We fit out composites shops, and one customer winds pressure vessels and tubes by hand lay-up that is too slow and too uneven. We need an automated fibre placement robot cell: a robot that lays carbon tows on a turning mandrel.

1. Lay four 6.35 mm thermoset tows side by side at 1 m/s. Each tow starts and is cut on its own. Gaps stay under 0.5 mm, with no overlaps.
2. Press the tows down with 800 N and follow height changes of 15 mm.
3. Take mandrels up to 1,000 mm across, 800 to 2,750 mm long between the grips and 2,000 kg, with their mass up to 50 mm off centre. They have round ends of 80 to 100 mm and come in by overhead crane. Turn them at 25 rpm.
4. The robot carries 130 kg on an ISO 9409-1-125-6-M10 flange, since other heads will follow.
5. Spools have 76.2 mm cores, are wound to 180 mm, and are changed by hand.
6. A jam is cleared with the head still on the robot. A head that was taken off goes back to the same place.
7. Floor equipment and its hoses fit 5.5 m by 4.5 m. The concrete is out of level by up to 10 mm.
8. The cell weighs at most 3,200 kg without mandrel and control cabinet.
9. The site gives 400 V three-phase, 20 kW, air at 6 bar, and nitrogen. The cabinet stands apart, reached along the floor.
10. An emergency stop is within reach along the whole operator side. Hands are kept off the turning grips.
11. We need 12 cells a year at a works cost of €290,000 each, without cabinet. The maker is a jobbing machine builder with two fitters, and cannot carry tooling that needs hundreds of parts to pay.

The designer's answer:

**What the mandrel asks of the robot**

A 1,000 mm mandrel turns on an axis 980 mm above the floor, 1,695 mm from the robot's centre. Its top is at 1,480 mm. With the nip 627 mm beyond the wrist centre, its slide drawn in, the wrist works at 2,107 mm. The far grip is 2,024 mm along the bed.

The shoulder is 250 mm out and 713 mm up. Straight above the far end, the wrist is √(2,390² + 1,394²) = 2,767 mm from it. Links of 1,240 and 1,500 mm, with a 45 mm elbow offset, reach 2,741 mm. Leaning the head 5° toward the robot cuts the need to about 2,711 mm, and a round mandrel allows that.

**Layouts weighed**

| Choice | Taken | Weighed | Why it loses |
|---|---|---|---|
| Robot | fixed six-axis arm beside the bed | gantry | its bridge must clear a wrist at 2.1 m, in the crane's way |
| Shoulder | drive with spring balancer | larger drive alone | the 7,300 N m that the rear link leaves needs 7,300 / (210 × 0.85) = 41 N m; the common motor gives 32 |
| Wrist motors | behind the elbow | in the wrist | three at 10.5 kg, 1.5 m out, add 463 N m to the elbow |
| Spools | on the head | on the floor | four tows would have to cross six turning axes |
| Bed | welded tube | one casting | a 4.8 m pattern for 12 beds a year |

**Torque, axis by axis**

Four axes use one type of 5 kW motor (32 N m), and the three wrist axes one type of 2.5 kW motor (8 N m). Output is motor torque × ratio × 0.85, or the reducer's limit.

- J1, turn: 36 × 94/21 = 161:1 gives 4,400 N m. Pressing sideways at the far end asks 880 × 2.02 = 1,780 N m.
- J2, shoulder: 5,700 N m. I estimate 9,300 N m for arm and payload at full forward stretch. There the balancer's springs, 361 and 147 N/mm, are pressed by 69 and 74 mm and give 36 kN. At a lever of 87 mm that is 3,100 N m. The rear link passes about three quarters of the elbow's moment on to the turret, 2,000 N m for the payload alone. The other 4,200 N m is within the rating. With the lower arm back from 75° to 60° forward, the elbow comes in only 124 mm, but the balancer falls to 25 kN on 76 mm, or 1,900 N m, so the drive has less to spare there.
- J3, elbow: 4,400 N m. With the wrist straight, 130 kg at 348 mm beyond the flange takes 2,650 N m of it, which leaves 1,750 for the arm's own weight.
- J4 and J5: 735 N m each, which holds 130 kg at 576 mm from the bend axis, or 348 mm beyond the flange.
- J6: 420 N m, or 130 kg at 329 mm off its axis.
- J7, mandrel: 2,200 N m. At 25 rpm the motor turns at 2,025 rpm, where 5 kW leaves 24 N m, or 1,620 N m at the chuck. The off-centre mandrel asks 2,000 × 9.81 × 0.05 = 981 N m.

Cycloidal reducers with their own main bearings carry J1 to J6. The balancer's crank has a second bearing in the link bracket. The pull acts 152 mm outside that bearing, so the shoulder reducer still sees part of it, but no longer carries it alone. That part has to be checked against the reducer's moment rating.

**An elbow that can fold right over**

The J3 drive sits on a lever at the top of the lower arm, and a rear link ties the lever to the turret. The link's lever arm falls to 279 mm with the lower arm fully forward. There the 11,000 N m peak pulls 39 kN. The 40 mm pin then sees 39 kN × 43 mm, about 270 MPa, so it is quenched and tempered 42CrMo4. Its corner at the collar is sharp: it needs a radius, and its fatigue worked out.

Behind the elbow, three motors drive concentric shafts through 75:25 spur gears. The wrist needs bevel pairs, set by ground shims.

**Four tows into one band**

The lanes are 6.5 mm wide at 7.2 mm pitch, which leaves ribs of 0.7 mm. From 110 mm before the nip they close in toward a pitch of 6.45 mm. The ribs stop 40 mm short, where they are 0.22 mm thick.

Each tow has its own pinch roller, clamp and blade. A 40 × 12 mm piston at 6 bar gives 288 N, or 275 N after its spring. I estimate 200 N to cut a tow. The blades close on brass anvils, which are softer and cheap to renew.

A 50 mm air slide presses the roller with 880 N at about 5 bar, over a 20 mm stroke. The feed roller pulls 1 N m / 0.02 m = 50 N. Four nearly empty spools at full brake hold 4 × 0.5 / 0.042 = 48 N, so the brakes are eased while tows are fed.

**Carrying two tonnes between chucks**

With half the mandrel at each chuck, the tailstock's front bearing takes 9.8 × (1 + 177/248) = 16.8 kN. A size 209 unit holds about 20 kN static. The 45 mm tail spindle sees about 194 MPa in that bearing, and 155 MPa at its nose shoulder, which is a sharp corner.

The bed is two 100 × 150 × 8 mm tubes on jack screws. Half a chuck's load in the middle of the 1,540 mm span bends one tube 0.16 mm. The tailstock slides on two profile rails and is clamped by hand.

**Pieces for twelve cells a year**

| Pieces | Material | Process | What it asks of the shape |
|---|---|---|---|
| Base, turret, lower arm, rear link, elbow lever, upper arm, wrist body | ductile iron | sand cast, milled | 1.5° draft, 3 mm stock on machined faces |
| Forearm, wrist housing, chain tower | aluminium A356 | sand cast, machined | the same; saves weight at forearm and wrist |
| Spur gears | 16MnCr5 | turned, hobbed, hardened, ground | room for the hob |
| Link pins, balancer posts | 42CrMo4 | turned | plain steps |
| Head plates | aluminium 6061-T6 | laser-cut, drilled, anodised | flat, threads in the edges |
| Bed and pedestals | S235 | sawn or laser-cut, welded | seats planed after welding |
| Brackets | S235, S355 | laser-cut, folded | open bends |
| Chuck guards | PC | routed, bent warm | single curve |

Ten sand patterns are the main tooling, and a jobbing foundry accepts them at this volume. The cost aim decides for them, for the tube bed and for two motor sizes. Motors, reducers, bearings, bevel sets, chucks, rails, valves and air cylinders are bought.

**Lines through six axes**

Motor cables lie in a loop inside the base and rise through an 84 mm tube in the J1 centre. A loop on the turret serves the shoulder, and a small chain serves the elbow. Process lines take a large chain to a bulkhead, then a conduit hung from a sprung boom. Two trunks and three supply hoses run along the floor to the cabinet.

**Building and servicing it**

Turret, J1 reducer and base are built as one unit, because the reducer's output screws go in from under the base's deck. The unit is bolted down and dowelled. Then come lower arm, link and balancer, upper arm, wrist and head. The bed is welded, planed and levelled before its stocks go on. Grease chambers have filling ports and openings that let old grease out.

For a jam, six screws come out and two plungers are drawn back. The chute then slides out with its cheeks. Two dowels, one in a hole and one in a slot, put the head's frame back in place. A pilot ring and a dowel do so for the adapter plate that carries frame and creel.

**Check against the brief**

The model that follows still lacks the changes asked for above and below. It cannot be released before they are made.

1. Feed speed: met, π × 40 mm × 10 rev/s = 1.26 m/s. Hoops on mandrels under about 640 mm are laid slower than 1 m/s: missed there, since the spindle ends at 30 rpm. To ask the buyer: will slower hoops do there? If not, J7 needs a second, faster ratio for light mandrels, since its motor's 4,000 rpm gives only 49 rpm, enough down to about 390 mm. Single starts and cuts: met by layout, with a valve to each roller, clamp and blade. Cutting force, 275 N against an estimated 200 N: to be tested. Gaps: 0.10 mm nominal, but 0.15 mm of lane play could make a 0.05 mm lap: missed. The lanes must aim at a pitch of 6.60 mm instead, for gaps of 0.25 ± 0.15 mm, to be tested with the tow's own width tolerance.
2. Pressing: met, 880 N and 20 mm.
3. Size: met for mandrels whose body starts at least 45 mm from the jaws, since the chuck guards reach past them. Nearer bodies: missed, so the buyer must say how long the ends are, or the guards must be shortened. Ends of 80 to 100 mm: met, within the range of 210 and 296 mm chucks. The swing radius over the tailstock stops is 602 mm, and the jaws stand 680 to 3,180 mm apart. Reach at the far end: to be tested, with only 30 mm of stretch to spare, or 25 mm with the slide at mid-stroke. Speed: met, 30 rpm. Mass: to be tested, for fatigue of the tail spindle, which would drop the mandrel if it broke. It must become 60 mm thick with a rounded nose shoulder, for 194 × (45/60)³ = 82 MPa; that takes size 212 bearing units and a taller tailstock. Crane access: met with the arm turned away, since the longest mandrel takes 2,841 mm with its gripped ends, and the jaws open to 3,180.
4. Flange: met, six M10 on 125 mm round an 80 mm pilot. Payload of 130 kg: to be tested within the wrist distances above, since the shoulder's load is only estimated, at 4,200 N m or more against its rated 5,700. It has to be worked out from the pieces' masses, at 60° forward too.
5. Spools: met for size, on 76.2 mm cores at least 226 mm apart. Pull-off force, estimated at 60 N: to be tested.
6. Jam and head change: met by layout. Repeatability: to be tested.
7. Floor: met, about 4.9 × 3.7 m. Levelling: met for the bed, whose jacks lift 15 mm; missed for the robot, whose floor plate has no jacks and needs packing on site. The plate must get levelling screws, with grout under it and under the drip tray that it stands in.
8. Mass: met by estimate, 2,780 kg.
9. Supply: to be tested. The motors add up to 27.5 kW, so programs must not load them all at once. Air pressure: met, as nothing needs over 6 bar. The flow of air and nitrogen is still to be worked out.
10. Stop cord: met for length, 4.49 m between its two switches; it hangs 560 mm above the floor, which is low for a hand, so reach is to be tested. Its posts must carry it at hand height and further out, since 443 mm from the spindle's axis it would meet a 1,000 mm mandrel there. Chuck guards: met from above with switched hinges; missed from below, where they are open and the site's fence must help. Each chuck needs a fixed half shell under it as well.
11. Cost: not costed. Prices of bought parts and castings, and the two fitters' hours at a cell a month, must be summed against €290,000 before release. The shared motors, tube bed and sand castings serve it.

The controller must also keep head and boom clear of the arm, because the joints can turn further than the dressed arm allows.

design.py (build123d, millimetres) builds the pieces and their assembly, and ends with product, the parts list, where each made piece names the folder of its shop programs. Its other words: bodies: what moves as one, the first standing still; joins: how the copies of a body hold; joints: a tree, each at 0 in the pose drawn; stops: copies that meet at the end of a range; loops: pins that close a linkage; couples: gears, screws, belts and cables; followers: pushed along until they touch; springs: their two ends; cables: drawn only; order: each copy with the way it comes from, and how far; show: about six seconds of the product at work; stands: false if it is held, hung or bolted down; mounted: what a wall, door or bench holds; pushed: stays until it is moved on; yearly: how many are made in a year; spec: the ratings, loads, sizes and flows of such a product; drives: what moves each axis; tools: tool points with their payload; tolerances: datums, sizes and fits that matter, by piece. Part 1 of 9:

FILE: design.py
"""Automated fibre placement cell: a six-axis arm, a four-tow placement head and a mandrel spindle."""

import itertools
import math
from functools import cache
from typing import NamedTuple

from build123d import *


class Bolts(NamedTuple):
    """A pattern of screws of one thread."""
    d: int
    spots: tuple


def polar(r, angle):
    return r * math.cos(math.radians(angle)), r * math.sin(math.radians(angle))


def ring(d, count, pcd, start=0):
    return Bolts(d, tuple(polar(pcd / 2, start + 360 * k / count) for k in range(count)))


def grid(d, xs, ys):
    return Bolts(d, tuple((x, y) for x in xs for y in ys))


def single(d):
    return Bolts(d, ((0, 0),))


def bearing_of(a, b):
    return math.degrees(math.atan2(b[1] - a[1], b[0] - a[0]))


def xz(at):
    return at.position.X, at.position.Z


def spaced(count, pitch):
    return [(k - (count - 1) / 2) * pitch for k in range(count)]


class Seat(NamedTuple):
    """A machined place on a casting: a face (round, or length by width), or a bore if it has a depth."""
    name: str
    at: Location
    d: float | tuple
    depth: float = 0


class Motor(NamedTuple):
    flange: int
    flange_t: int
    spigot: float
    length: int
    shaft: int
    shaft_l: int
    key: int
    bolts: Bolts


class Reducer(NamedTuple):
    """Sizes run back from the output face: the case flange lies between front and back."""
    body: int
    flange: int
    front: int
    back: int
    length: int
    output: int
    pilot: int
    case_bolts: Bolts
    output_bolts: Bolts
    sleeve: int
    ratio: float


class Bearing(NamedTuple):
    bore: int
    od: int
    width: int

    @property
    def seat(self):
        """The bore that it is pressed into."""
        return self.od - interference(self.od)

    @property
    def bonded(self):
        """The bore that it is set in with retaining compound."""
        return self.od + BOND

    @property
    def journal(self):
        """The shaft that it is pressed onto."""
        return self.bore + interference(self.bore)


def interference(d):
    """Of a rolling bearing's ring: k5 on the shaft, N7 in the housing."""
    return 0.02 if d > 50 else 0.01


class Gear(NamedTuple):
    module: int
    teeth: int
    width: int
    bore: int


class Key(NamedTuple):
    width: int
    height: int
    length: int
    seat: float = 3
    square: bool = False

    @property
    def room(self):
        """The round-ended seat that it lies in."""
        return self._replace(length=self.length + self.width * self.square, square=False)


class Chain(NamedTuple):
    pitch: int
    height: int
    width: int
    wall: int
    count: int


class Coil(NamedTuple):
    od: int
    wire: int
    turns: float
    free: int


class Screws(NamedTuple):
    """Cap screws of one size: a pattern on each of the faces that their heads bear on."""
    bolts: Bolts
    length: int
    faces: list
    body: str


class Ports(NamedTuple):
    """Where the nipples and the plugs of a grease chamber stand."""
    nipples: list
    plugs: list
    body: str


class Tow(NamedTuple):
    """One tow's way over the creel plate. Sides are 1 for the left and -1 for the right."""
    spool: tuple
    spool_side: int  # that it comes from, seen from its swivel pulley
    dancer: tuple
    size: tuple
    aim: float  # of the dancer's axle
    rise_side: int  # of that axle, on which it runs up
    lane: float  # pitches off the centre
    turn_x: float  # of the pulley that turns it into its lane; 0 if it comes down in line


class FlangeUnit(NamedTuple):
    """A spigoted flange bearing unit; heights count from the face that it is bolted to."""
    bore: int
    outer_ring: int
    flange: int
    flange_t: int
    bolts: Bolts
    spigot: int
    spigot_l: int
    height: int
    reach: float
    insert: float


class Stock(NamedTuple):
    """A headstock or tailstock pedestal with its spindle nose."""
    length: int
    top_half: int
    top: int
    sole_z: int
    bearing: FlangeUnit
    nose_z: int
    nose: int
    nose_bolts: Bolts
    chuck: int
    chuck_l: int
    chuck_bolts: Bolts


# Faces of a piece, each with its z pointing out
HERE, UNDER = Location(), Rot(180, 0, 0)
FAR, NEAR = Rot(90, 0, 0), Rot(-90, 0, 0)
FRONT, BACK = Rot(0, 90, 0), Rot(0, -90, 0)

# Shop standards
PITCH = {3: 0.5, 4: 0.7, 5: 0.8, 6: 1, 8: 1.25, 10: 1.5, 12: 1.75, 14: 2, 16: 2, 20: 2.5, 24: 3}
CLEARANCE = {3: 3.4, 4: 4.5, 5: 5.5, 6: 6.6, 8: 9, 10: 11, 12: 13.5, 14: 15.5, 16: 17.5, 20: 22, 24: 25}
HEAD_D = {3: 5.5, 4: 7, 5: 8.5, 6: 10, 8: 13, 10: 16, 12: 18, 14: 21, 16: 24, 20: 30}
SOCKET = {3: 2.5, 4: 3, 5: 4, 6: 5, 8: 6, 10: 8, 12: 10, 14: 12, 16: 14, 20: 17}
LEAD_IN, SLIP, PRESS, BOND, PLAY, SQUEEZE, BACKLASH = 0.5, 0.06, 0.04, 0.12, 0.3, 0.3, 0.15
EDGE_BREAK = 0.3  # on cut edges that a hand meets; drawn where it is filed, and left to the program where it is milled
DRAFT, STOCK, CLEAR_ABOVE, PRINT_L = 1.5, 3, 14, 60
SLOPE = math.tan(math.radians(DRAFT))

HEADING, LEAN, TWIST = 166, 16, -31
J2_OUT, J2_UP, LOWER_L, J3_OFFSET, FORE_L, WRIST_L = 250, 670, 1240, 45, 1500, 228

# Floor plate and base
TRAY, TRAY_T = (940, 900, 80), 3
FLOOR_PLATE, FLOOR_PLATE_T = (880, 740), 40
FOOT_Z = TRAY_T + FLOOR_PLATE_T
ANCHORS = grid(20, (-400, 400), (-305, 305))
FOOT, FOOT_T, FOOT_CORNER = (700, 620), 38, 95
FOOT_BOLTS = Bolts(20, grid(20, (-225, 225), (-265, 265)).spots + grid(20, (-305, 305), (-185, 185)).spots)
FOOT_DOWELS = Bolts(16, ((328, 120), (-328, -120)))  # reamed through foot and floor plate together
BASE_R, BASE_H, BASE_WALL, DECK_Z, DECK_T = 303, 423, 19, 247, 22
DECK_DRAINS = ring(8, 4, 490, 45)
CONNECTOR_RIB, STOP_RIB, STOP_ANGLE = (BASE_R + 4, 214, 280), (BASE_R + 4, 170, 280), 60  # face, width, height
CONNECTOR_PAD = Pos(CONNECTOR_RIB[0], 0, 0) * Rot(0, -DRAFT, 0) * Pos(0, 0, 175) * FRONT
STOP_PAD = Rot(0, 0, STOP_ANGLE) * Pos(STOP_RIB[0], 0, 0) * Rot(0, -DRAFT, 0) * Pos(0, 0, 237) * FAR * FRONT
# The stop block throws a toggle over, so that J1 turns 182 degrees each way before the toggle lies on its cradle
TOGGLE_L, TOGGLE_W, TOGGLE_T, TOGGLE_SWING, TOGGLE_PIN, TOGGLE_SCREW = 92, 28, 20, 46, (16, 25), single(12)
CRADLE, CRADLE_BOLTS = (170, (-66, 45)), grid(12, (-60, 60), (-50, -5))
TOGGLE_WASHER, TOGGLE_SHIM = (30, 17, 3), (22, 16.1, 1.8)
FLAG_AT = Pos(BASE_R, 0, 0) * Rot(0, -DRAFT, 0) * Pos(0, 0, 354) * FRONT
CONNECTOR_BOX, BOX_T, GASKET, GASKET_GAP = (170, 190, 148), 2, (8, 6), 4
BOX_PILLARS = grid(6, (-68, 68), (-78, 78))
HARNESS_WAYS, HARNESS_WAY, GROMMET_BORE = tuple((x, y) for x in (40, 5, -30) for y in (-50, 0, 50)), 25, 20.5
EARTH_SCREW, EARTH_LUG, BASE_EARTH, ARM_EARTH, BED_EARTH = single(6), (12, 6.4, 1), Pos(-62, 0), Pos(75, 0), Pos(200, -480) * UNDER
SOCKETS, SOCKET_D, SOCKET_TAIL = ((28, -40), (28, 40)), 48, 64
COUPLING_WALL, COUPLINGS = Pos(0, -CONNECTOR_BOX[1] / 2, 50) * FAR, ((-28, 0), (0, 0), (28, 0))
BOARD, BOARD_T, BOARD_BOLTS, STANDOFF, BOARD_Z = (90, 50), 1.6, grid(3, (-40, 40), (-20, 20)), (4.2, 3, 14), 12
BATTERY_PLUG, BUS_PLUG, VALVE_PLUG, CELL_AT, CELL_PEGS = (-20, -16), (33, -3), (-10, 18.5), (0, 10), 16.95
BATTERY_BOARD = Pos(-45, 0, BOX_T) * Rot(0, 0, 90)

# Drives: catalogue sizes
MAIN_MOTOR = Motor(180, 18, 114.3, 200, 35, 79, 10, ring(12, 4, 200, 45))
WRIST_MOTOR = Motor(130, 12, 110, 185, 22, 58, 6, ring(8, 4, 145, 45))
NOSE, PILOT_L = 4, 5
PORT, PLUG_L, DRIVE_PORTS = single(8), 8, ring(8, 2, 210)  # each grease chamber has an inlet, and an outlet that is opened for filling
J1_UNIT = Reducer(430, 500, 105, 138, 150, 390, 170, ring(12, 16, 466, 11.25), ring(16, 12, 320), 140, 36)
J2_UNIT = Reducer(284, 340, 70, 105, 150, 262, 120, ring(16, 20, 314, 9), ring(16, 12, 204), 60, 210)
J3_UNIT = Reducer(255, 295, 25, 50, 150, 225, 90, ring(10, 16, 277, 11.25), ring(12, 12, 170, 15), 60, 161)
J4_UNIT = Reducer(172, 210, 50, 75, 90, 150, 72, ring(8, 16, 191, 11.25), ring(8, 12, 134), 60, 37)
J5_UNIT = Reducer(150, 190, 36, 52, 66, 130, 76, ring(8, 12, 174, 15), ring(8, 8, 98, 22.5), 30, 41)
J6_UNIT = Reducer(140, 168, 40, 55, 67, 120, 50, ring(6, 16, 155, 11.25), ring(8, 8, 100, 22.5), 30, 31)
J7_UNIT = J3_UNIT._replace(front=45, back=70, ratio=81)
MOTOR_PLATE_D, MOTOR_PLATE_T, MOTOR_PLATE_PILOT, MOTOR_PLATE_BOLTS = 284, 16, 240, ring(8, 8, 262, 22.5)
B6000, B6005, B6009, B6012 = Bearing(10, 26, 8), Bearing(25, 47, 12), Bearing(45, 75, 16), Bearing(60, 95, 18)
B6306, B6910, B6826, B61856 = Bearing(30, 72, 19), Bearing(50, 72, 12), Bearing(130, 165, 18), Bearing(280, 350, 33)
PIVOT_BEARING, ELBOW_BEARING = Bearing(40, 80, 44), Bearing(J3_UNIT.body, 370, 40)
# Taper roller bearing 30202, 14.6 kN static and 15.1 kN dynamic; J6's peak torque puts 4.6 kN on it
CROSS_BEARING_BORE = 15  # bore
CROSS_BEARING_OD = 35  # outside diameter
CROSS_BEARING_T = 11.75  # width in all, back to back
CROSS_BEARING_B = 11  # width of the inner ring
CROSS_BEARING_CW = 10  # width of the outer ring
CROSS_BEARING_RI = 0.6  # inner ring: corner radius at the back, smallest
CROSS_BEARING_RO = 0.6  # outer ring: corner radius at the back, smallest
CROSS_BEARING_ROLLER = 4.7  # roller diameter, middle
CROSS_BEARING_N = 14  # rollers
CROSS_BEARING_ANGLE = 13.134  # outer raceway from the axis
CROSS_BEARING_LEAN = 11.067  # roller axis from the shaft's axis
CROSS_BEARING_APEX = -57.987  # height where the cones meet
CROSS_BEARING_S = 65.118  # from there to the roller's middle
B30202 = Bearing(CROSS_BEARING_BORE, CROSS_BEARING_OD, CROSS_BEARING_T)
UCFC208 = FlangeUnit(40, 80, 145, 9, ring(12, 4, 120, 45), 100, 10, 26, 41.2, 49.2)
UCFC209 = FlangeUnit(45, 85, 160, 14, ring(14, 4, 132, 45), 105, 12, 26, 40.2, 49.2)
UCFC216 = FlangeUnit(80, 140, 240, 18, ring(20, 4, 200, 45), 170, 16, 42, 67.3, 82.6)
UNIT_BOSS = 20
SHAFT_KEY, TUBE_KEY, STUB_KEY, SPINDLE_KEY = Key(5, 5, 16, square=True), Key(8, 5, 28), Key(8, 5, 22, square=True), Key(20, 12, 140, 7.5)

# Turret: heights count from the top of its plate
TURRET_Z, TURRET_R, TURRET_T, RIM_T, DOG_T, DOGS = 505, 340, 22, 35, 58, 36
HUB_Z = FOOT_Z + DECK_Z + J1_UNIT.back - TURRET_Z
DOG_R, STOP_T, LIMIT_AT, LIMIT_BOLTS, LIMIT_BARREL = 325, 25, Pos(0, -30, 25), grid(4, (-10, 10), (0,)), (0, -20)
DOG_BOLTS = ring(12, DOGS, 2 * DOG_R)  # the stop block can be moved to any of the dogs
STOP_RADIUS, STOP_HALF = polar(DOG_R, 360 / DOGS)
STOP_AT, STOP_BOLTS = Rot(0, 0, STOP_ANGLE) * Pos(STOP_RADIUS - STOP_T / 2, 0, -DOG_T) * FAR * FRONT, grid(12, (-STOP_HALF, STOP_HALF), (0,))
STOP_OUTLINE, STOP_SEAT = [(-75, 0), (-75, -38), (-26, -38), (-26, -112), (26, -112), (26, -38), (75, -38), (75, 0)], Pos(0, -38, STOP_T / 2) * FAR
HUB_R, MOTOR_BOSS_H, PAD_H = 255, 15, 3
J2_Z = FOOT_Z + J2_UP - TURRET_Z
HOOD_R, HOOD_WALL, HOOD_NEAR, HOOD_FAR, SHOULDER_WALL = 198, 16, 152, 45, 30
ARM_FACE = 50
WALL_FACE = J2_UNIT.back - ARM_FACE
CENTRE_GEAR, J1_PINION = Gear(3, 94, 30, 112), Gear(3, 21, 32, MAIN_MOTOR.shaft)
J1_CENTRES, J1_MOTOR_ANGLE = CENTRE_GEAR.module * (CENTRE_GEAR.teeth + J1_PINION.teeth) / 2, 152
J1_MOTOR = Rot(0, 0, J1_MOTOR_ANGLE) * Pos(J1_CENTRES, 0, MOTOR_BOSS_H)
CENTRE_GEAR_Z, CENTRE_GEAR_BOLTS, CENTRE_GEAR_TOOLING = HUB_Z + 18, ring(8, 6, 168), ring(8, 3, 230, 30)
CENTRE_TUBE, CENTRE_SEAL, CENTRE_TUBE_BOLTS = (95, 84), Bearing(95, 120, 12), ring(6, 4, 117, 45)
TURRET_DRAINS = Bolts(8, tuple(polar(282, a) for a in (60, 205, 300, 335)))
WALL_DRAINS = grid(8, (-160, 160), (-180, -130))
TOWER_AT, TOWER, TOWER_ROOM, TOWER_STEP, TOWER_PORT = Pos(-338, 105, PAD_H), (118, 130, 245), (66, 100), 125, (50, 52)
TOWER_BOLTS, TOWER_FOOT, TOWER_FOOT_T, TOWER_EYE = grid(8, (-38, 38), (-86, 126)), (-100, 140), 12, Pos(0, 88, TOWER_STEP)
TOWER_SEAM, TOWER_CAP_BOLTS = 165, grid(5, (-14,), (-35, 35))  # its cap is cast in one with it
TOWER_CAP = [size - 2 * TOWER_SEAM * SLOPE - 3 for size in TOWER[:2]]
TOWER_CAP_FACE = Pos(TOWER_CAP[0] / 2 - 2.2, 0, TOWER_SEAM) * FRONT
SCREW_LAND, LAND_RUN_OUT = 12, 16  # a milled flat under each head, and the radius that it ends in
FRONT_EYE, HOOD_PAD = Pos(484, 112, 150), Pos(J2_OUT, 75, J2_Z + HOOD_R + 3) * Rot(0, 0, 90)
OUTRIGGER, HOOD_SILL, FLARE = ((-583, -60), (-345, -255)), 518, Pos(60, 135, 0) * Rot(0, 0, 111)
TURRET_PORTS = Bolts(PORT.d, ((-20, 190), (-60, -180)))
CENTRE_BOSS, HARNESS_CLAMP, HARNESS_SLOT, HARNESS_CLAMP_BOLTS = (164, 10), (60, 152, 12), (78, 44), grid(6, (0,), (-67, 67))

# Lower arm: x runs along it, y toward its rear, z away from the shoulder motor
DRUM_R, DRUM_FAR, DRUM_WEB, DRUM_OPENING, LOWER_WALL, LOWER_PARTING = 195, 258, 28, 232, 16, 215
LOWER_ROWS = [  # x, front, rear, near, far
    (70, -176, 110, 56, 252), (160, -178, 88, 56, 252), (250, -160, 72, 57, 252), (340, -145, 68, 58, 252),
    (430, -133, 70, 59, 252), (520, -124, 72, 60, 251), (610, -118, 72, 62, 250), (700, -115, 72, 64, 250),
    (790, -114, 80, 68, 252), (880, -106, 104, 94, 256), (965, -74, 136, 130, 261), (1045, -34, 154, 170, 265),
    (1125, -40, 134, 180, 265)]
BOSS_R, BOSS_NEAR, BOSS_FAR, BOSS_BORE = 197, 175, 270, 312
ELBOW_BOLTS = ring(8, 16, 346, 11.25)
WINDOW, WINDOW_SIZE = (310, 6), (165, 66)
DRUM_DRAINS, NECK_DRAINS = ring(8, 3, 336, 60), Bolts(8, ((1000, 100), (1030, 116), (1062, 116)))
NECK_BOSS, NECK_BOSS_ZS = (20, 13), (155, 170, 187)  # a flat for the drill on both sides of the neck's sloping wall, at each drain
TOP_OPENING, HARNESS_ENTRY = ((905, 985), (-48, 8)), Pos(240, 75, 165) * Rot(0, 0, -7) * NEAR
ENTRY_WAYS, HARNESS_EXIT = grid(0, (-18, 18), (-18, 18)).spots, Pos(880, -40, 257) * Rot(0, -3, 0)
LAMP_PAD, NAME_PAD, HATCH_PAD = (760, -118, 1, 100), (385, -143, 8, 84), (265, -162, 11, 116)  # x, y, slant, length
LABEL_PAD, NAME_PLATE, HATCH, COVER_SHEET = (852, -114, 6, 64), (74, 44), (110, 86), 2
PAD_MIDDLE, NAME_BOLTS, HATCH_BOLTS, LAMP_BOLTS = 165, grid(4, (-28, 28), (0,)), grid(5, (-46, 46), (-34, 34)), grid(5, (-40, 40), (0,))
STAY_PAD, STAY_BOLTS, STAY_T = Pos(570, 22, ARM_FACE + 2) * UNDER, grid(8, (-22, 22), (-18, 18)), 6
STAY_HOLES = grid(4, (34, 54), (42, 58))
NOSE_OUTLINE, NOSE_NEAR, NOSE_FAR = [(33, -150), (33, -234), (112, -242), (190, -172), (190, -150)], 95, 245
BUFFER_AT = Pos(NOSE_OUTLINE[0][0], -211, LOWER_PARTING) * Rot(0, -DRAFT, 0) * Pos(0, 0, -65) * BACK

# Rear link, elbow lever and balancer: places count from the shoulder axis
ELBOW_XY = polar(LOWER_L, 90 + LEAN)
LINK_FOOT, LINK_L, LINK_LEAN = (-395, 97), 1095, 27
LINK_TOP = tuple(a + b for a, b in zip(LINK_FOOT, polar(LINK_L, 90 + LINK_LEAN)))
LEVER_L, LEVER_ANGLE = math.dist(ELBOW_XY, LINK_TOP), bearing_of(ELBOW_XY, LINK_TOP)
LUG_NEAR, LUG_T = 280, 40
LUG_FAR = LUG_NEAR + LUG_T
LINK_NEAR, LINK_T, LINK_W, EYE_R, EYE_LIP = 336, 76, 96, 57, 5
LINK_DRAINS = grid(8, (130, LINK_L / 2 - 130, LINK_L / 2 + 130, LINK_L - 130), (0,))
PIN_D, PIN_COLLAR, RETAINER, PIN_SCREW = PIVOT_BEARING.bore, 55, (52, 6), single(10)
LINK_SEAL, EYE_NOSE = Bearing(PIN_COLLAR, 72, 8), 6  # its lip faces out, so old grease can leave
EYE_PORTS = [Pos(x, EYE_R, 2) * Rot(DRAFT, 0, 0) * Pos(0, 0, 56) * NEAR for x in (0, LINK_L)]  # between bearing and cap
LEVER_HUB, LEVER_DRAINS = 300, Bolts(8, ((210, -70), (210, 70), (440, 0)))
BRACKET_Y, BRACKET_SOLE, BRACKET_RING, TOE_END = -LUG_NEAR - LUG_T / 2, PAD_H - J2_Z, 210, -160
BRACKET_BOLTS, TOE_BOLTS = grid(16, (-553, -440, -330, -220), (BRACKET_Y,)), grid(12, (-80, 80), (BRACKET_Y,))  # on the turret
BRACKET_DOWELS = grid(12, (-490, -275), (BRACKET_Y,))  # reamed through turret and bracket together, with the crank bearing in place
BRACKET_OUTLINE = [(-823, BRACKET_SOLE), (-823, -85), (-600, -40), (-450, 140), (-385, 160), (-335, 125), (-335, 60), (-275, -40)]
BRACKET_TOOLING = Bolts(8, ((-660, -130), (-540, -60), (-450, -130), (-440, 30), (-230, -130), *(polar(193, a) for a in (45, 135, 315))))
BALANCER_FOOT, BALANCER_PLANE, CRANK_R, CRANK_ANGLE = (-768, -147), 452, 92, 111
CRANK_XY = polar(CRANK_R, 90 + LEAN + CRANK_ANGLE)
BALANCER_L = math.dist(BALANCER_FOOT, CRANK_XY)
INNER_SEAL, OUTER_SEAL, SEAL_LAND = Bearing(290, 320, 15), Bearing(B61856.bore, 320, 16), 20  # on both sides of the crank bearing
BEARING_COVER, BEARING_COVER_T, COVER_SPIGOT, GREASE_ROOM, BEARING_INSET = 400, 17, 3, 344, (LUG_T - B61856.width) / 2
BEARING_COVER_BOLTS, BEARING_PORTS = ring(6, 6, 378, 30), ring(PORT.d, 2, 334, 60)
CRANK_DISC, CRANK_DISC_T, CRANK_BOLTS = INNER_SEAL.bore, LUG_FAR + SEAL_LAND - DRUM_FAR, Bolts(10, ring(10, 16, 258, 11.25).spots[1:-1])
BALANCER_POST, POST_SPIGOT, BALANCER_POST_BOLTS = 100, (30, 8), ring(16, 3, 64, 60)
CRANK_TOOLING = Bolts(8, ((70, -70), (70, 70), (-95, 0)))
BARREL_D, BARREL_WALL, BARREL_FROM, BARREL_L, CAP_T, CAP_PLUG = 152, 6, 86, 524, 12, 36
CAP_THREAD, CAP_RELIEF, CAP_THREAD_END, CAP_LOCK, SPANNER_HOLES = (142, 2), (139, 4), 22, 30, ring(7, 2, 110, 90)
ROD_D, ROD_BUSH, PISTON_Z, PISTON_T = 40, Bearing(40, 46, 30), 140, 20
ROD_BALL, ROD_EYE, ROD_SHANK, ROD_THREAD, ROD_END_REACH = Bearing(30, 41, 22), (73, 19), 110, (30, 2), 74  # ISO 12240-4, series E
OUTER_SPRING, INNER_SPRING, ROD_TRAVEL = Coil(136, 26, 9.5, 436), Coil(80, 16, 17, 441), (-11, 56)  # 7 to 41 kN, 3,600 N m at most
SPRING_L = BARREL_FROM + BARREL_L - CAP_PLUG - PISTON_Z - PISTON_T

# Upper arm: x runs forward along the forearm's axis, from above the elbow
ELBOW_FACE, ELBOW_PAD_R, CASE_FLAT, CASE_BACK, J4_FACE = 120, 100, 108, -105, 907
ELBOW_BEARING_NEAR = ELBOW_FACE + J3_UNIT.back
LEVER_NEAR = ELBOW_BEARING_NEAR + ELBOW_BEARING.width
UPPER_OUTLINE = [(162, -85), (150, -81), (148, -45), (138, -16), (116, 14), (112, 40), (111, 235), (98, 262), (92, 325),
                 (82, 335), (79, 380), (78, 835), (86, 862), (105, 884)]  # radius, x
CASE_WALL, CHAMBER_FLAT, CHAMBER_R, UPPER_WALL = (-20, 5), 84, 135, 17
EAR_X, EAR_R, EAR_HALF, EAR_TIP = -60, 181, 14, 210
WRIST_PLATE_T = 20
CASE_PORTS = Bolts(PORT.d, (polar(120, -30), polar(120, -150)))
J4_PORTS = [Rot(0, 0, a) * Pos((J4_UNIT.body - SLIP) / 2, 0, -20) * FRONT for a in (202.5, 337.5)]
WRIST_MOTOR_X = CASE_BACK - WRIST_PLATE_T
WRIST_PLATE = [(-158, -118), (158, -118), (170, -100), (170, 60), (75, 170), (-75, 170), (-170, 60), (-170, -100)]
WRIST_PLATE_BOLTS = Bolts(8, (*(polar(149, 90 + a) for a in (-79, -58, -34, 34, 58, 79)), (0, -96)))
WRIST_PLATE_DOWELS, BRIDGE_DOWELS = (Bolts(8, tuple(polar(r, 90 + a) for a in (-turn, turn))) for r, turn in ((149, 68.5), (98, 70)))  # the plate's are reamed together with the gear case
DRIVE_GEAR, WRIST_PINION = Gear(2, 75, 18, 0), Gear(2, 25, 20, WRIST_MOTOR.shaft)
WRIST_CENTRES = DRIVE_GEAR.module * (DRIVE_GEAR.teeth + WRIST_PINION.teeth) / 2
MOTOR_ANGLES, TERMINAL_TURNS = {"J4": 330, "J5": 90, "J6": 210}, {"J4": 0, "J5": 90, "J6": 90}
GEAR_X = {"J4": -42, "J5": -82, "J6": -103}
BRIDGE_X, BRIDGE_T, BRIDGE_BOLTS = -61, 16, Bolts(6, tuple(polar(98, 90 + a) for a in (-88, -52, 52, 88)))
BRIDGE = [(-110, -5), (-30, -48), (30, -48), (110, -5), (110, 15), (85, 72), (-85, 72), (-110, 15)]
PINION_X, PINION_HUB = GEAR_X["J6"] - 1, 36
J4_TUBE, J5_TUBE, J6_ROD, SHAFT_BUSH = (45, 35), (30, 18), 15, Bearing(15, 19, 20)
MIDDLE_BUSH, MIDDLE_BUSH_X, SHIM, BEND_SHIM = Bearing(15, 18, 20), 690, Bearing(15, 21, 1), Bearing(30, 42, 1)  # the shims are ground to set the bevels' mesh
END_SCREW, END_WASHER = single(5), (18, 5.5, 2)
J4_TUBE_END, J5_TUBE_END = 922, FORE_L - 32
J4_OUTPUT_X = J4_FACE + J4_UNIT.back
TRAY_PAD, TRAY_BOLTS = Pos(650, 100, 20) * NEAR, grid(8, (-190, 180), (0,))
MAST_PAD, MAST_FOOT_BOLTS = Pos(165, 122, 0) * NEAR, grid(10, (0,), (-25, 25))
STRAP_PAD, STRAP_BOLTS = Pos(5, 162, 0) * NEAR, grid(8, (0,), (-22, 22))
BULKHEAD_PAD, BULKHEAD_BOLTS = Pos(362, 108, 20) * NEAR, grid(8, (0,), (-16, 16))
EAR_BOLTS, EAR_FACE = grid(6, (EAR_X,), (166, 196)), Pos(0, EAR_HALF, 0) * NEAR

# Forearm and wrist: wrist sizes count from its centre, y toward the keyhole cover
NECK_L, NECK_R, NECK_FLANGE, NECK_FLANGE_T, NECK_BOLTS = 213, 41, 124, 15, ring(8, 10, 106, 18)
FOREARM_L, FOREARM_FLANGES, FOREARM_R = FORE_L - NECK_L - J4_OUTPUT_X, (22, 30), 46
NECK_SEAT, NECK_CORE, WRIST_BARREL_R, BEND_FACE, TRUNNION_FACE = 110, 64, 58, 56, 46
RING_R, CHEEK_R, CHEEK_IN, CHEEK_OUT, TAB_HALF, TAB_END, WRIST_COVER_T = 97, 69, 52, 111, 43, 143, 6
TRAIN_GEAR, TRAIN_FLOOR, TRAIN_Y, TRAIN_ROOM = Gear(2, 25, 17, J6_ROD), 84, 88, 60
TRAIN_STEP = TRAIN_GEAR.module * TRAIN_GEAR.teeth
SLEEVE_FROM, SLEEVE_GRIP, IDLER_RING = 32, 0.07, Bearing(16, 26, 12)
IDLER_SPACER, IDLER_STUD, IDLER_THREAD = (20, 10.2, 5), 23, (10, 1, 12)  # track roller KR 26
BEND_BEVEL, TWIST_BEVEL = (28, 48, 42, J5_TUBE[0]), (19, 31, 24, J6_ROD)  # pitch radius, back, hub, bore
BEND_PINION, PINION_GRUB, TWIST_TOE = (28, 66, 42, J5_TUBE[0]), Pos(0, 21, -56) * NEAR, 0.72 * TWIST_BEVEL[0]
COVER_PORT, NECK_PLUG = Pos(0, -52, WRIST_COVER_T), Pos(-154, 0, -NECK_R) * UNDER
GREASE_WAY = (10, 5)  # from the cover's nipple to the spur gears
HOUSING_CONE = ((J6_UNIT.flange / 2, -128), (20, -74))  # radius, z
BEND_PORTS = [Rot(0, a, 0) * Pos(0, 0, WRIST_BARREL_R) for a in (0, 120)]  # into the bevel chamber of the wrist body
TWIST_PORTS = [Rot(0, 0, a) * Pos(HOUSING_CONE[1][0], 0, HOUSING_CONE[1][1]) * Rot(0, -bearing_of(*HOUSING_CONE[::-1]), 0) * Pos(48, 0) for a in (0, 180)]  # into that of the housing
TOOL_FLANGE_T, TOOL_FLANGE_D, TOOL_PILOT = 23, 160, 80  # ISO 9409-1-125-6-M10: 160 h8 outside, 80 H7 inside
TOOL_BOLTS, TOOL_DOWEL = ring(10, 6, 125, 30), Bolts(10, ((62.5, 0),))  # ISO 9409-1-125-6-M10
TWIST_FACE = WRIST_L - TOOL_FLANGE_T - J6_UNIT.back
TWIST_STUB = Pos(0, 0, 2 * TRAIN_STEP - WRIST_L + TOOL_FLANGE_T + TWIST_TOE) * UNDER
BEND_KEY_Z, TWIST_KEY_Z = BEND_FACE - BEND_BEVEL[1] + STUB_KEY.length / 2 + 0.5, TWIST_STUB.position.Z + SHAFT_KEY.length / 2 + 0.5
COVER_BOLTS = Bolts(5, (*(polar(60, a) for a in (0, 180, 240, 300)), *grid(5, (-38, 38), (60,)).spots, *grid(5, (-31, 31), (130,)).spots))

# Placement head: x is the way it travels, z = 0 the tool flange
ADAPTER, ADAPTER_HALF, ADAPTER_T, MOUNT, MOUNT_T = (-108, 204), 105, 16, (200, 170), 15
HEAD_BOLTS, MOUNT_BOLTS, PILOT_RING_L = grid(8, (-85, 85), (-35, 35)), grid(6, (-40, 40), (-65, 65)), 16
HEAD_DOWELS = grid(6, (-85, 85), (0,))
DOWEL_SLOT, DOWEL_SLOT_AT = (HEAD_DOWELS.d + 3, HEAD_DOWELS.d + SLIP), Pos(*HEAD_DOWELS.spots[1])  # the second dowel only keeps the head from turning
INNER_HALF, SIDE_T, RISER_T, RISER_H, RISER_BOLTS, RISER_BOLT_Z = 75, 10, 20, 45, grid(6, (-60, 0, 60), (0,)), -64
SIDE_TOP, REAR_CORNER, REAR_FOOT, SEAM = -50, (-127, -125), (-40, -280), ((62, -280), (202, -63))


def crosswise(start, angle):
    """A frame in the head's middle plane, its x pointing at an angle above the way of travel."""
    return Pos(start[0], 0, start[1]) * Rot(0, -angle, 0)


REAR_L, SLOPE_L = SIDE_TOP - REAR_CORNER[1] - 4, math.dist(REAR_CORNER, REAR_FOOT) - 10
REAR_AT = crosswise((REAR_CORNER[0], SIDE_TOP), -90) * Pos(REAR_L / 2, 0, SIDE_T / 2)
SLOPE_AT = crosswise(REAR_CORNER, bearing_of(REAR_CORNER, REAR_FOOT)) * Pos(SLOPE_L / 2 + 3, 0, SIDE_T / 2)
SEAM_AT, LAP, LAP_BOLTS = crosswise(SEAM[0], bearing_of(*SEAM)), 26, grid(5, (50, 120, 190), (0,))
REAR_BOLTS, SLOPE_BOLTS, REGULATOR_BOLTS = grid(5, (-20, 20), (0,)), grid(5, (-55, 55), (0,)), grid(5, (-28, 28), (0,))
SLIDE_PORTS = ((-25, -25), (-25, 25))  # air, and the lead of its switch
BOTTOM_AT, BOTTOM_L, BOTTOM_BOLTS = Pos(7, 0, REAR_FOOT[1] + 7), 78, grid(5, (-30, 0, 30), (0,))
RING_PIN, LAP_PIN, CHEEK_PINS = 6, xz(SEAM_AT * Pos(22, 0, LAP / 2)), ((332, -40), (111, -324))
RING_PIN_BODY, RING_PIN_GRIP = Bolts(10, (LAP_PIN,)), SIDE_T - 1
SIDE_HOLES = ((110, -101), (79, -171), (99, -179), (-22, -193), (-22, -209), (-85, -168), (-57, -216))
CHEEK_HOLES = ((292, 0), (271, -123), (228, -185), (185, -247), (151, -270), (132, -256), (92, -326), (62, -306))
REAR_HOLES, SLOPE_HOLES = grid(3, (-12, 12), (-65, 65)), grid(3, (22, 76), (-65, 65))
AIR_ELBOWS, HOSE_CLIP_AT = Bolts(10, ((215, -111), (182, -132), (144, -212), (126, -239))), Pos(167, INNER_HALF + SIDE_T, -72) * NEAR
ROLLER_X, ROLLER_Z, ROLLER, GUIDE_ROLLER, AXLE_D = 15, -380, (38, 30), (28, 32), 8
SLIDE_Z, SLIDE_H, SLIDE_STROKE, SLIDE_BOLTS = -250, 90, 20, grid(6, (-20, 20), (-30, 30))
SLIDE_AT = Pos(ROLLER_X, 0, SLIDE_Z + SLIDE_H / 2)
FORK_TOP, FORK_HALF, FORK_T, FORK_BACK, FORK_BOLTS = SLIDE_Z - 14, 25, 20, 12, grid(6, (0,), (-34, 34))  # with the slide drawn in
FORK_PLAY = 0.4  # beside the roller's core, which the pressed axle holds in the middle
CHUTE_AT, CHUTE_T, CHUTE_SPAN, CHUTE_HALF, LID_HALF, LID_T = crosswise((30, -392), 55), 10, (30, 470), INNER_HALF - SIDE_T, 26, 2
TOWS, LANE, LANE_DEPTH, LANE_PITCH = 4, 6.5, 1, 7.2  # lanes for 6.35 mm tows
LANES_BEND, RIBS_END, NIP_PITCH = 110, 40, 6.45  # below the cutters each lane aims at its place in the band, at the nip
CUTTER_U, CLAMP_U, FEED_U, GUIDE_U, FEED_D, FEED_W = 140, 208, 260, 488, 40, 30  # along the chute
STATIONS, PINCH_ROLLER = {"cutter": CUTTER_U, "clamp": CLAMP_U, "pinch": FEED_U}, Bearing(4, 10, 4)
FEED_AT = CHUTE_AT * Pos(FEED_U, 0, -FEED_D / 2 - LANE_DEPTH)
GUIDE_AT = CHUTE_AT * Pos(GUIDE_U, 0, GUIDE_ROLLER[0] / 2 - LANE_DEPTH)
CHUTE_BOLTS, LID_BOLTS = grid(5, (195, 310, 390), (0,)), grid(4, (60, 320, 450), (-19, 19))
PLUNGER_BOLTS, PLUNGER_H, BLADE, CLAMP_PAD, TIP_GAP = grid(4, (0,), (-20.5, 20.5)), 42, (2, 6.8, 14), (2, 5.5, 14), 5
TIP_Z = TIP_GAP - LANE_DEPTH - LID_T
BLADE_SLOT, PAD_SLOT = BLADE[0] + SLIP, CLAMP_PAD[0] + 0.2  # for ground gauge plate; for rolled sheet and its glue
TIP_TOP, PINCH_Z = TIP_Z + BLADE[2], TIP_Z + PINCH_ROLLER.od / 2
PISTON_FOOT, PISTON_TOP, LANE_PISTON, CUTTER_PISTON = 22, 34, (24, 6.1), (40, 12)  # flat pistons, along and across the tow
CUTTER_BLOCK_L, CUTTER_ROW, CUTTER_STEM, CUTTER_BOLTS = 92, 22, (16, 7), grid(4, (-36, 36), (-20.5, 20.5))
CUTTER_SPOTS = [Rot(0, 0, 180 * (k % 2)) * Pos(-CUTTER_ROW, y * (-1) ** k) for k, y in enumerate(spaced(TOWS, LANE_PITCH))]  # in two staggered rows
BLADE_SCREW, ANVIL_US = Pos(-CUTTER_STEM[0] / 2, 0, TIP_TOP - 3) * BACK, (CUTTER_U - CUTTER_ROW, CUTTER_U + CUTTER_ROW)
ANVIL, ANVIL_BOLTS, FEED_BOLTS, FEED_FLAT_Y = (12, 44, 5), grid(4, (0,), (-18, 18)), Bolts(4, ring(4, 4, 40).spots[:3]), -42
TORCH_AT, TORCH_D, TORCH_ROD = crosswise((146, -300), -42), 16, 28
TORCH_SPAN, TORCH_THREAD, TORCH_CHAMBER, TORCH_LAGGING = (-14, 116), single(12), 119, (22, 15, 105)
JET_D, JET_L, JET_TILT, JET_PITCH, JET_FAN = 2, 12, 22, 3, 3.4  # one jet to each tow, aimed at the nip at mid-stroke
JET_FACE = Pos(-3.5, 0, TORCH_SPAN[1]) * Rot(0, -JET_TILT, 0) * Pos(0, 0, -1)  # a flat on the nose, square to the jets
JETS = [JET_FACE * Pos(0, k * JET_PITCH) * Rot(-k * JET_FAN, 0, 0) for k in spaced(TOWS, 1)]
CHEEK_OUTLINE = [(289, 48), (347, -11), (343, -50), (152, -318), (96, -340), (50, -313), (54, -245), (157, -85), SEAM[1]]
CREEL_TILT, CREEL_T, CREEL_ORIGIN = 25, 10, (421, 407)
CREEL_AT = crosswise(CREEL_ORIGIN, -CREEL_TILT)
ARM_OUTLINE, ARM_TOP = ([(222, 62), (16, 62), (-30, 16), (-30, -16), (215, -16), (300, 80)]), 64
ARM_BOLTS, ARM_HOLES = grid(6, (-18, 15, 45, 61, 77), (0,)), (*((x, 34) for x in (57, 150, 175, 200, 225)), (296, 125))
CREEL_OUTLINE = [(150, -60), (140, 70), (40, 125), (-40, 125), (-68, 215), (-305, 358), (-410, 90), (-410, -55), (-270, -175), (15, -200)]
CREEL_BOLTS, STRUT_X, STRUT_W = grid(5, (-11, 11), (-ADAPTER_HALF - SIDE_T / 2, ADAPTER_HALF + SIDE_T / 2)), 182, 36
STRUT_TOP = Pos((STRUT_X - CREEL_ORIGIN[0]) / math.cos(math.radians(CREEL_TILT)), 0, 0)
STRUT_FOOT, BRACE_L, BRACE_BOLTS = Pos(STRUT_X, 0, 59), 60, grid(5, (-22, 0, 22), (0,))
BRACES = [at * Pos(0, 0, -SIDE_T / 2) for at in (STRUT_FOOT, CREEL_AT * Pos(0, 0, -115), CREEL_AT)]
CREEL_WINDOW, SUPPORT_H, SUPPORT_T, SUPPORT_FOOT, SUPPORT_BOLTS = ((-190, -60), (-55, 55)), 20, 14, 6, grid(5, (-16, 16), (0,))  # shaft support SK8
SUPPORTS = [Pos(sum(CREEL_WINDOW[0]) / 2, y, CREEL_T) for y in (INNER_HALF - SUPPORT_T / 2, SUPPORT_T / 2 - INNER_HALF)]
SPOOLS, SPOOL_BOLTS, SPOOL_ROD, SPOOL_COLLAR = ((-288, 305), (-98, 182), (-250, -125), (-25, -160)), ring(4, 3, 38), (10, 250), (20, 10, 26)
COLLAR_Z, COLLAR_RIM, COLLAR_SCREW = 88, (24, 3), Pos(SPOOL_COLLAR[0] / 2, 0, SPOOL_COLLAR[2] / 2) * FRONT
SPOOL_STUB, STAR, STAR_POINTS, STAR_LUG, STAR_T, STAR_TOP = (20, 33), (88, 56), 8, 10, 4, 21  # a spool stands on the star's lugs, and turns with them
SPOOL_CORE, SPOOL_RADII = 76.2, (42, 90)  # 3 inch core, 46 long; empty and full
SPOOL_HUB, FINGER_BOLTS = (36, 27), ring(4, 3, 23)
FINGER_T, FINGER_W, FINGER_L, FINGER_BEND, FINGER_RADIUS, FINGER_SQUEEZE = 0.8, 12, 20, 80, 3.2, 1.2  # about 19 N each on the core
THICK_POSTS, THIN_POSTS, THICK_POST, THIN_POST = ((105, 45), (-368, 105)), ((68, 25), (-385, 55)), (32, 205), (22, 205)
TENSIONER, SMALL_TENSIONER = (48, 275), (38, 215)
DANCER_STROKE, DANCER_HEAD, DANCER_ROD, DANCER_FLAT, DANCER_STUD, DANCER_FOOT = 40, 22, 16, 6, (12, 17), (20, 60)
# A tow runs from its spool under a swivel pulley, straight up over its dancer and down again, under a fixed pulley, round an upright
# one into its lane, and over the grooved guide. Every span lies square to the axles at both its ends
TOW_WAYS = (Tow(SPOOLS[0], 1, (-263, 170), TENSIONER, -98, -1, 0.5, -235),
            Tow(SPOOLS[1], 1, (-228, 213), SMALL_TENSIONER, -85, 1, 1.5, -203),
            Tow(SPOOLS[2], -1, (-302, 25), SMALL_TENSIONER, -94, -1, -0.5, 0),
            Tow(SPOOLS[3], 1, (-135, -120), SMALL_TENSIONER, 80, -1, -1.5, -203))
PULLEY, PULLEY_RIM, PULLEY_GROOVE, PULLEY_FOOT, PULLEY_SCREW, SWIVEL_SWING = Bearing(5, 20, 10), 25, 7, (15, 16), single(5), 18
TOW_H, GUIDE_RIM, GUIDE_GROOVE = SUPPORT_H + GUIDE_ROLLER[0] / 2, 32, 6.6
PULLEY_AXLE = Pos(PULLEY.od / 2, 0, TOW_H + PULLEY.od / 2) * NEAR  # in a fork: the upright span stands over its foot
COOLER_AT, COOLER_BOLTS, COOLER_FOOT = Pos(150, INNER_HALF + SIDE_T, -48) * NEAR, grid(5, (-45, 0), (34,)), 6
COLD_AIR_AT = CHUTE_AT * Pos(340, 0, -20)
VALVE_BANKS, VALVE_PITCH = {8: Pos(-55, INNER_HALF + SIDE_T, -122) * NEAR, 4: Pos(36, INNER_HALF + SIDE_T, -212) * NEAR}, 10.5
FITTING_PLATE_AT, FITTING_BOLTS, FITTING_T = Pos(STRUT_X + STRUT_W / 2, 0, 395) * FRONT, grid(6, (-20, 20), (0,)), 4
FITTINGS, FITTING_D = ((-28, 95), (0, 95), (28, 95)), 12
IO_BLOCK_AT, IO_BOLTS = Pos(STRUT_X - STRUT_W / 2, 0, 420) * BACK, grid(5, (-68, 68), (0,))
IO_PORTS, IO_TRUNK = tuple((x, y) for y in (13, -13) for x in (22, 0, -22, -44)), (48, 0)

# Cable chains, conduit and their brackets: ways count from the turning axis at the floor, but the boom's in the upper arm's frame
BIG_CHAIN, SMALL_CHAIN, CHAIN_BEND = Chain(78, 64, 110, 5, 25), Chain(54, 40, 60, 3, 16), 42
CHAIN_BOLTS, CHAIN_FLANGE, CHAIN_FLANGE_T, SMALL_CHAIN_BOLTS = grid(6, (-42, 42), (-35, 35)), 100, 8, grid(5, (-33,), (-11, 11))
CHAIN_SIDE_BOLTS = grid(4, (-8, 8), (-24, 24))
BIG_CHAIN_WAY = [(-352, 885), (-410, 938), (-520, 958), (-640, 942), (-800, 935), (-945, 995), (-1000, 1140),
                 (-930, 1275), (-720, 1380), (-490, 1455), (-290, 1515), (-160, 1590)]
SMALL_CHAIN_WAY = [(-240, 1300), (-395, 1350), (-505, 1450), (-505, 1590), (-440, 1675)]
SMALL_CHAIN_START, SMALL_CHAIN_END = Pos(666, 158) * Rot(0, 0, 78), Pos(-253, -212) * Rot(0, 0, 22)  # on the lower and on the upper arm
SWIVEL_BOLT, SWIVEL_BUSH = grid(6, (33,), (0,)), Bearing(8, 10, STAY_T)
STRAP_END, STRAP_SLOPE, STRAP_T, STRAP_W = (45, -250), 45, 6, 50
CONDUIT_D, CONDUIT_BORE, RIB_D, RIBS, HOLDER_D = 62, 38, 10, 60, 78
CONDUIT_BOLTS, CONDUIT_FLANGE, CONDUIT_RISE = grid(6, (-46, 46), (0,)), (110, 80, 14), 46
CONDUIT_WAY = [(545, 120, 2335), (580, 45, 2370), (605, -10, 2440), (635, -15, 2525), (705, 10, 2575), (795, 25, 2570), (865, 45, 2520),
               (935, 90, 2480), (1010, 140, 2495), (1095, 140, 2520), (1175, 110, 2495), (1225, 70, 2425), (1290, 65, 2365)]
TRAY_SPAN, TRAY_TOP, TRAY_FAR, TRAY_SHEET = (425, 858), 94, -85, 6
JUNCTION_AT, JUNCTION_BOX, JUNCTION_BOLTS = Pos(655, -5, TRAY_TOP), (280, 150, 93), grid(6, (-120, 120), (-55, 55))
GLANDS, GLAND_D, VALVE_BOARD = ((-48, -28), (-48, 28)), 20, Pos(20, 0, BOX_T)
JUNCTION_SIDE, JUNCTION_SIDE_BOLTS = Pos(100, JUNCTION_BOX[1] / 2, 64) * NEAR, grid(3, (-10, 10), (0,))
SENSOR_BLOCK_AT, SENSOR_BOLTS, SENSOR_PORTS = Pos(825, 30, TRAY_TOP), grid(4, (0,), (-43, 43)), ((0, -22), (0, 0), (0, 22))
POST_AT, POST_RISE, POST_BOLTS = Pos(620, TRAY_PAD.position.Y + TRAY_SHEET, 42) * NEAR * Rot(0, 0, -90), 160, grid(6, (-18, 18), (0,))
BRACKET_T, BRACKET_W, BRACKET_SEAT = 6, 60, 46
CREEL_BRACKET_AT, CREEL_BRACKET_RISE, CREEL_BRACKET_BEND = Pos(-370, 10, CREEL_T) * Rot(0, 0, 180), 42, -90
MAST_TOP, MAST_W, MAST_T, MAST_BOLTS = 355, 50, 15, grid(8, (0,), (20, 55))
MAST_HEAD = Pos(0, 0, MAST_TOP) * MAST_PAD
BULKHEAD_EDGE, BULKHEAD_H, BULKHEAD_T = Pos(-66, -55, 0) * Rot(0, 0, 180), 166, 4
PLUGS, PLUG_D = tuple((x, y) for x in (32, 72, 112) for y in (-10, 45)), 24
SENSOR_PLUG_AT, SENSOR_PLUG_BOLTS = Pos(60, -56), grid(4, (-35, 35), (-16, 16))
BOOM_WAY, BOOM_Y, BOOM, BOOM_EYES = [(235, 385), (565, 584), (782, 682), (1082, 798), (1240, 835)], 70, (26, 44), (0.58, 0.97)
TRUNK_D, MOTOR_CABLE, PROCESS_LINE, LEAD, HOSE = 60, 14, 10, 5, 6

# Spindle bed: x counts from its middle, y from the turning axis of the arm
BED_X, BED_TOP, SPINDLE_Z, BED_SPAN, BED_HALF = -1695, 375, 980, (-1900, 2900), 325
BEAM, CROSS = (100, 150, 8, 16), (140, 140, 8, 16)  # width, height, wall, corner
BEAM_IN, BEAM_OUT, BEAM_Z = BED_HALF - BEAM[0] / 2, BED_HALF + BEAM[0] / 2, BED_TOP - BEAM[1] / 2
CROSS_YS, SLEEPER_YS = (-1550, -200, 1150, 2500), (-1450, -10, 1200, 2740)
SLEEPER, JACK_X, JACK_STUD, SLEEPER_ANCHORS = (900, 130, 40), 418, 200, grid(16, (-210, 210), (0,))
GUSSET_T, GUSSET_OUT, GUSSET_GAP, JACK_PLATE_Z, JACK_PLATE_T = 10, 78, 140, 150, 20
RAIL_SPAN, RAIL, RAIL_PITCH, STRIP, CARRIAGE_H = (-1830, 1290), (28, 26), 80, (50, 12), 42
RAIL_BOLTS = grid(8, (0,), range(RAIL_SPAN[0] + RAIL_PITCH // 2, RAIL_SPAN[1], RAIL_PITCH))
STRIPS, STRIP_SHOULDER = 3, 3  # lengths under each rail
STRIP_L = (RAIL_SPAN[1] - RAIL_SPAN[0]) // STRIPS
CARRIAGE_YS, CARRIAGE_BOLTS, CLAMP_Y, CLAMP_BOLTS = (-278, 48), grid(10, (-36, 36), (-26, 26)), 125, grid(6, (-11, 11), (0,))  # flanged carriage, size 30: M10 on 72 x 52
TAIL_Y, HEAD_Y, TAIL_TRAVEL, STOP_X, LUG_SIZE = -1290, 2230, (-70, 2430), 243, (60, 52, 10)

END_T, SKIN_T, KNEE_Z, KEEL_Z, SOLE_T, LID_SHEET = 20, 6, 545, 400, 20, 3
TAILSTOCK = Stock(230, 95, 1056, BED_TOP + STRIP[1] + CARRIAGE_H, UCFC209, 60, 100, ring(8, 6, 76), 210, 80, ring(12, 6, 172, 10))
HEADSTOCK = Stock(330, 140, 1146, BED_TOP + SOLE_T, UCFC216, 32, 160, ring(12, 6, 125), 296, 95, ring(12, 6, 250, 10))
TAIL_SOLE, HEAD_SOLE, HEAD_FOOT_BOLTS = (-325, 150), (-65, 395), grid(12, (-22, 22), (-35, 365))
SOLE_DOWELS, CENTRE_HOLE = grid(10, (0,), (-35, 365)), 4
NOSE_T, BACK_PLATE_T, TAIL_END, HUB_D, HUB_L, HUB_BORE = 16, 26, -300, 110, 165, 70
J7_FACE = J7_UNIT.front - HEADSTOCK.length
GUARD_R, GUARD_L, GUARD_T, GUARD_ROD, GUARD_BAR, GUARD_GAP, RIM_IN = 195, 200, 3, 8, 20, 42, 22
GUARD_HINGE, TRIM_SWEEP, GUARD_BOLTS, GUARD_PIN = (GUARD_R - GUARD_BAR / 2, -12), 128, grid(5, (-55, 0, 55), (0,)), (12, 13)
CROSS_PIN_D, CROSS_PIN_AT = 4, Pos(0, -GUARD_BAR / 2, (GUARD_L - GUARD_PIN[1]) / 2) * FAR
SWITCH_BOLTS, SWITCH_H, ARM_PLATE_BOLTS, ARM_PLATE_T = grid(5, (-16, 16), (-45,)), 30, grid(8, (112,), (-110, -78)), 8
CORD_YS, CORD_X, CORD_Z, CORD_POST_T = (-1800, 2870), -443, 560, 10
CORD_BOLTS = grid(5, (0,), (-55, -25))
KEY_AT, KEY_HOLDER_T = Pos(-208, -182, 953), 8


# ---------------------------------------------------------------- Features that the pieces are built with

def rod(d, z0, z1, at=HERE, mode=Mode.ADD):
    with Locations(at * Pos(0, 0, (z0 + z1) / 2)):
        Cylinder(d / 2, abs(z1 - z0), mode=mode)


def bore(d, z0, z1, at=HERE):
    rod(d, z0, z1, at, Mode.SUBTRACT)


def block(xs, ys, zs, at=HERE, mode=Mode.ADD):
    with Locations(at * Pos(sum(xs) / 2, sum(ys) / 2, sum(zs) / 2)):
        Box(abs(xs[1] - xs[0]), abs(ys[1] - ys[0]), abs(zs[1] - zs[0]), mode=mode)


def across(size):
    return -size / 2, size / 2


def figure(outline, corner=0):
    """A flat outline through points, its corners rounded."""
    turns_left = sum(a[0] * b[1] - a[1] * b[0] for a, b in zip(outline, [*outline[1:], outline[0]])) > 0
    with BuildSketch() as flat:
        Polygon(*(outline if turns_left else outline[::-1]), align=None)
        if corner:
            fillet(flat.vertices(), corner)
    return flat.sketch


def oblong(xs, ys, corner=0):
    return figure([(xs[0], ys[0]), (xs[1], ys[0]), (xs[1], ys[1]), (xs[0], ys[1])], corner)


def clipped(length, width, cut):
    """A rectangle with its corners cut off."""
    x, y = length / 2, width / 2
    return figure([(x, y - cut), (x - cut, y), (cut - x, y), (-x, y - cut), (-x, cut - y), (cut - x, -y), (x - cut, -y), (x, cut - y)])


def disc(r, x=0, y=0):
    with BuildSketch() as flat:
        with Locations((x, y)):
            Circle(r)
    return flat.sketch


def belted(r0, r1, length):
    """Two circles, length apart along x, with the tangents between them."""
    slant = math.degrees(math.acos((r0 - r1) / length))
    (x0, y0), (x1, y1) = polar(r0, slant), polar(r1, slant)
    with BuildSketch() as flat:
        with BuildLine():
            ThreePointArc((x0, y0), (-r0, 0), (x0, -y0))
            Line((x0, -y0), (length + x1, -y1))
            ThreePointArc((length + x1, -y1), (length + r1, 0), (length + x1, y1))
            Line((length + x1, y1), (x0, y0))
        make_face()
    return flat.sketch


def slot(length, width):
    with BuildSketch() as flat:
        SlotOverall(length, width)
    return flat.sketch


def arch(r, drop):
    """A round top on sides that spread by the draft."""
    (x, y), foot = polar(r, DRAFT), r / math.cos(math.radians(DRAFT)) + drop * SLOPE
    with BuildSketch() as flat:
        with BuildLine():
            ThreePointArc((x, y), (0, r), (-x, y))
            Polyline((-x, y), (-foot, -drop), (foot, -drop), (x, y))
        make_face()
    return flat.sketch


def raised(sketch, z0, z1, at=HERE, mode=Mode.ADD):
    extrude(at * Pos(0, 0, z0) * sketch, z1 - z0, dir=Plane(at).z_dir, mode=mode)


def drafted(sketch, z0, z1, at=HERE, mode=Mode.ADD):
    """Extrudes from z0 to z1, narrowing on the way so that it leaves the sand."""
    wide = sketch.faces()[0].outer_wire()
    narrow = wide.offset_2d(-abs(z1 - z0) * SLOPE, kind=Kind.INTERSECTION)
    with Locations(at):
        add(Solid.make_loft([Pos(0, 0, z0) * wide, Pos(0, 0, z1) * narrow], ruled=True), mode=mode)


def roofed(z0, z1, at=HERE):
    """Trims both ends to faces that close in to both sides of the parting at x = 0."""
    reach, fall = 250, 5
    lozenge = figure([(0, z0), (reach, z0 + fall), (reach, z1 - fall), (0, z1), (-reach, z1 - fall), (-reach, z0 + fall)])
    raised(lozenge, -reach, reach, at * FAR, Mode.INTERSECT)


def sided(sketch, z0, z1, at=HERE):
    with BuildPart(mode=Mode.PRIVATE) as plate:
        raised(sketch, z0, z1, at)
        roofed(z0, z1, at)
    add(plate.part)


def spun(outline, at=HERE, mode=Mode.ADD):
    """Revolves an outline of (radius, z) points."""
    revolve(at * FAR * figure(outline), Axis(at.position, Plane(at).z_dir), mode=mode)
